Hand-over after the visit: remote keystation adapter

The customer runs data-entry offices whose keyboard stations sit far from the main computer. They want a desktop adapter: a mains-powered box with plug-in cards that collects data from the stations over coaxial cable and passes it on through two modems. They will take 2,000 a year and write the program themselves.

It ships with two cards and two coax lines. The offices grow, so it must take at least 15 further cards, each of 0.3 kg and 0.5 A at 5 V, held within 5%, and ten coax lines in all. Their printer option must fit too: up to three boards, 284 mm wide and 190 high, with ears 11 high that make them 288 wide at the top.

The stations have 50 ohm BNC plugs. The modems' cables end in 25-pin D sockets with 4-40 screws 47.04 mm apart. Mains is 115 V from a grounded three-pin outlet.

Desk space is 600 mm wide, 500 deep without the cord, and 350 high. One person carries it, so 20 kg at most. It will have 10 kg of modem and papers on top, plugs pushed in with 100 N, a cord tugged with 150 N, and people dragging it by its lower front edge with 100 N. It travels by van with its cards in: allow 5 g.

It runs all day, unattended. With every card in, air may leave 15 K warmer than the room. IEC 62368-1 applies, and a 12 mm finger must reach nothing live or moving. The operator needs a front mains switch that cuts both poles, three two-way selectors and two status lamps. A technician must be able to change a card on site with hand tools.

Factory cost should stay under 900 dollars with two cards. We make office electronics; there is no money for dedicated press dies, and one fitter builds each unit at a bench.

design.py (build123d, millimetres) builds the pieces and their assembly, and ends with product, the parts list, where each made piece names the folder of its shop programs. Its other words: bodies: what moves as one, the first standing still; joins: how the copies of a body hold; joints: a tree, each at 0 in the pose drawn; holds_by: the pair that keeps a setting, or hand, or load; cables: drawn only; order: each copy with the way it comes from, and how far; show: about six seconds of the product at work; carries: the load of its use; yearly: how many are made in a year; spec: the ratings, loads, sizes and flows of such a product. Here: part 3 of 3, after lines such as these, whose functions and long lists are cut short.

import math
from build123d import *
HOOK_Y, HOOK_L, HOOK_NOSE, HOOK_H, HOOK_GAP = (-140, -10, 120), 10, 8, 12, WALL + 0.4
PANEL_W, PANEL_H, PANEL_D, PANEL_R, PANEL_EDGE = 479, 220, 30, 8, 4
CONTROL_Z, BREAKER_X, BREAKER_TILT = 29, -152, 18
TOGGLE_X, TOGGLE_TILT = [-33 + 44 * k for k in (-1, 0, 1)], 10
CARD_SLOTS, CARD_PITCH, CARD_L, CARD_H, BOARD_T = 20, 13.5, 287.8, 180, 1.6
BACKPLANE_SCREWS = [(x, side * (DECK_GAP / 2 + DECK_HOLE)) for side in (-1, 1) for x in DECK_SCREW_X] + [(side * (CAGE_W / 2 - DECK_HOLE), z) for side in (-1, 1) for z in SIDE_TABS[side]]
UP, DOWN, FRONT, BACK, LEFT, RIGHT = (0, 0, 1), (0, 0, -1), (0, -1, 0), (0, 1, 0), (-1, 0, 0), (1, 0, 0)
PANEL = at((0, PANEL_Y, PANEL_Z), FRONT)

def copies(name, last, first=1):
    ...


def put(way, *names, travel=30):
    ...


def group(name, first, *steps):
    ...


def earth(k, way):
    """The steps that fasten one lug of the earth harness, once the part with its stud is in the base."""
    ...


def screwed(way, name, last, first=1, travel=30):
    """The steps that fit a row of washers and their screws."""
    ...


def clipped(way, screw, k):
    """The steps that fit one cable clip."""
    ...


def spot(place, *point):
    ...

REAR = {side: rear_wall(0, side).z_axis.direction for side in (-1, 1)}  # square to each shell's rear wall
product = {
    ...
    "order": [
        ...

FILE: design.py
        {"put": ["@ports"], "path": [[0, -16, 0], [0, 0, 90]]}, put(UP, *copies("Connector bracket screw", 3)), put(BACK, "Mains plug-1", "Cord bushing-1"),
        put(UP, "Mains filter-1", travel=80), *screwed(UP, "Filter", 2),
        put(UP, "Fan-1", "Fan rotor-1", travel=80),
        *[{"put": copies("Spacer sleeve", k + 1, k), "path": [[x, 0, 0], [0, 0, 70]]} for k, x in ((1, 14), (3, -14))],
        put(UP, *copies("Fan washer", 4)), put(UP, "Earth lug-8"), put(UP, *copies("Base fan screw", 4), travel=60),
        *[step for k in (1, 2, 3, 4, 6) for step in earth(k, UP)],
        group("backplane", "Backplane-1", put(FRONT, *copies("Bus header", CARD_SLOTS))),
        group("cage", "Cage side-1", put(RIGHT, *copies("Cage deck", 2)), put(RIGHT, "Right cage side-1"), put(LEFT, "Earth stud-5"),  # welded before the stud is pressed in
              put(FRONT, "Edge trim-1"), put(BACK, *copies("Rear edge trim", 2)),
              {"put": ["@backplane"], "path": [[0, 11, 0], [11, 0, 0], [0, 30, 0]]}, put(BACK, *copies("Backplane screw", len(BACKPLANE_SCREWS)))),
        put(UP, "@cage", travel=80), *screwed(DOWN, "Cage", 4, travel=60), *earth(5, RIGHT),
        group("rack", "Expansion rack-1", put(BACK, *copies("Rack nut", 2), *copies("Rack guide", 6)[::2]), put(FRONT, "Rack nut-3", *copies("Rack guide", 6)[1::2]),
              *clipped(FRONT, "Clip screw-1", 3), *clipped(BACK, "Clip screw-2", 4)),  # it stands empty, for the optional printer card
        put(UP, "@rack", travel=260), put(UP, *copies("Rack screw", 2)), *screwed(UP, "Rack earth", 1), put(UP, "Card retainer-1"), *screwed(FRONT, "Retainer", 1),

        group("housing", "Supply housing-1", put(BACK, *copies("Housing nut", 3), *copies("Housing nut", 8, 7), "Earth stud-7", "Supply guide-1", "Supply guide-3"),
              put(FRONT, *copies("Housing nut", 6, 4), "Supply guide-2", "Supply guide-4", *copies("Grommet", 2)), put(LEFT, *copies("Standoff", 2)), put(DOWN, *copies("Standoff", 6, 3))),
        put(UP, "@housing", travel=260), put(UP, *copies("Housing screw", 4)), *earth(7, FRONT),
        *screwed(UP, "Housing earth", 2), put(UP, "Power supply-1", travel=260), *screwed(UP, "Power supply", 4),
        group("supply board", "Supply board-1", put(RIGHT, *copies("Heat sink", 3)), put(LEFT, *copies("Sink screw", 6)),
              put(RIGHT, *copies("Regulator 5 V", 2), "Regulator 12 V-1"), *screwed(RIGHT, "Regulator", 3)),
        put(UP, "@supply board", travel=170), put(RIGHT, *copies("Supply board screw", 2)),
        group("supply cover", "Supply cover-1", put(LEFT, "Fan-2", "Fan rotor-2", travel=90),
              put(BACK, "Spacer sleeve-5", "Spacer sleeve-6", travel=14), put(FRONT, "Spacer sleeve-7", "Spacer sleeve-8", travel=14),
              put(RIGHT, *copies("Supply fan screw", 4), travel=50), put(LEFT, *copies("Fan washer", 8, 5)), put(LEFT, *copies("Supply fan nut", 4))),
        group("coax card", "Coax card-1", put(LEFT, "Bus socket-1")), put(FRONT, "@coax card", travel=330),
        group("processor card", "Processor card-1", put(LEFT, "Bus socket-2")), put(FRONT, "@processor card", travel=330),
        put(FRONT, "Retaining bar-1"), *screwed(FRONT, "Bar", 3),
        {"put": ["Lower shell-1"], "path": [[0, HOOK_NOSE + 1, 0], [0, 0, 240]]}, *screwed(UP, "Shell", 2),
        put(UP, "@supply cover", travel=260), *screwed(FRONT, "Supply cover", 3), *screwed(BACK, "Supply cover", 6, 4),
        group("lamps", "Lamp bracket-1", put(FRONT, *copies("LED clip", 2)), put(BACK, *copies("LED", 2))),
        put(FRONT, "@lamps", travel=60), *screwed(FRONT, "Lamp bracket", 2),

        *[group(f"bracket {k}", f"Cover bracket-{k}", put(FRONT, *copies("Bracket nut", 2 * k, 2 * k - 1))) for k in (1, 2)],
        group("cover", "Upper shell-1", put(DOWN, *copies("Panel insert", 4)), put(DOWN, *copies("Vent mesh", 2), travel=130), put(DOWN, *copies("Mesh screw", 8)),
              put(DOWN, "Front panel-1", travel=130), *screwed(DOWN, "Panel", 4), put(FRONT, "Badge-1"),
              put(DOWN, "@bracket 1", "@bracket 2", travel=40), *screwed(REAR[1], "Bracket", 2)),
        {"put": ["@cover"], "path": [[0, -35, 0], [0, 0, 240]]}, put(REAR[-1], *copies("Bracket washer", 4, 3)), put(REAR[-1], *copies("Cover screw", 2)),
    ],
    "show": [{"move": {"power": 2 * BREAKER_TILT}, "seconds": 0.8}, {"light": True, "seconds": 0.6},
             *[{"move": {f"toggle {k}": 2 * TOGGLE_TILT}, "seconds": 0.5} for k in (1, 2, 3)],
             {"move": {"base fan": 2880, "supply fan": 2880}, "seconds": 3, "steady": True}],
    "carries": [{"on": ["Upper shell-1"], "newtons": 100}],  # a modem and papers on top

    "spec": {"volts": 115, "watts": 115, "ip": 20, "grams": 13600,
             "loads": [{"on": "Modem port-2", "newtons": 100, "way": FRONT}, {"on": "Cord bushing-1", "newtons": 150, "way": BACK},  # plugging in; a tug on the cord
                       {"on": "Front panel-1", "newtons": 100, "way": FRONT, "at": spot(PANEL, 0, -PANEL_H / 2, PANEL_D / 2)}]},  # dragged by the panel's lower edge
}
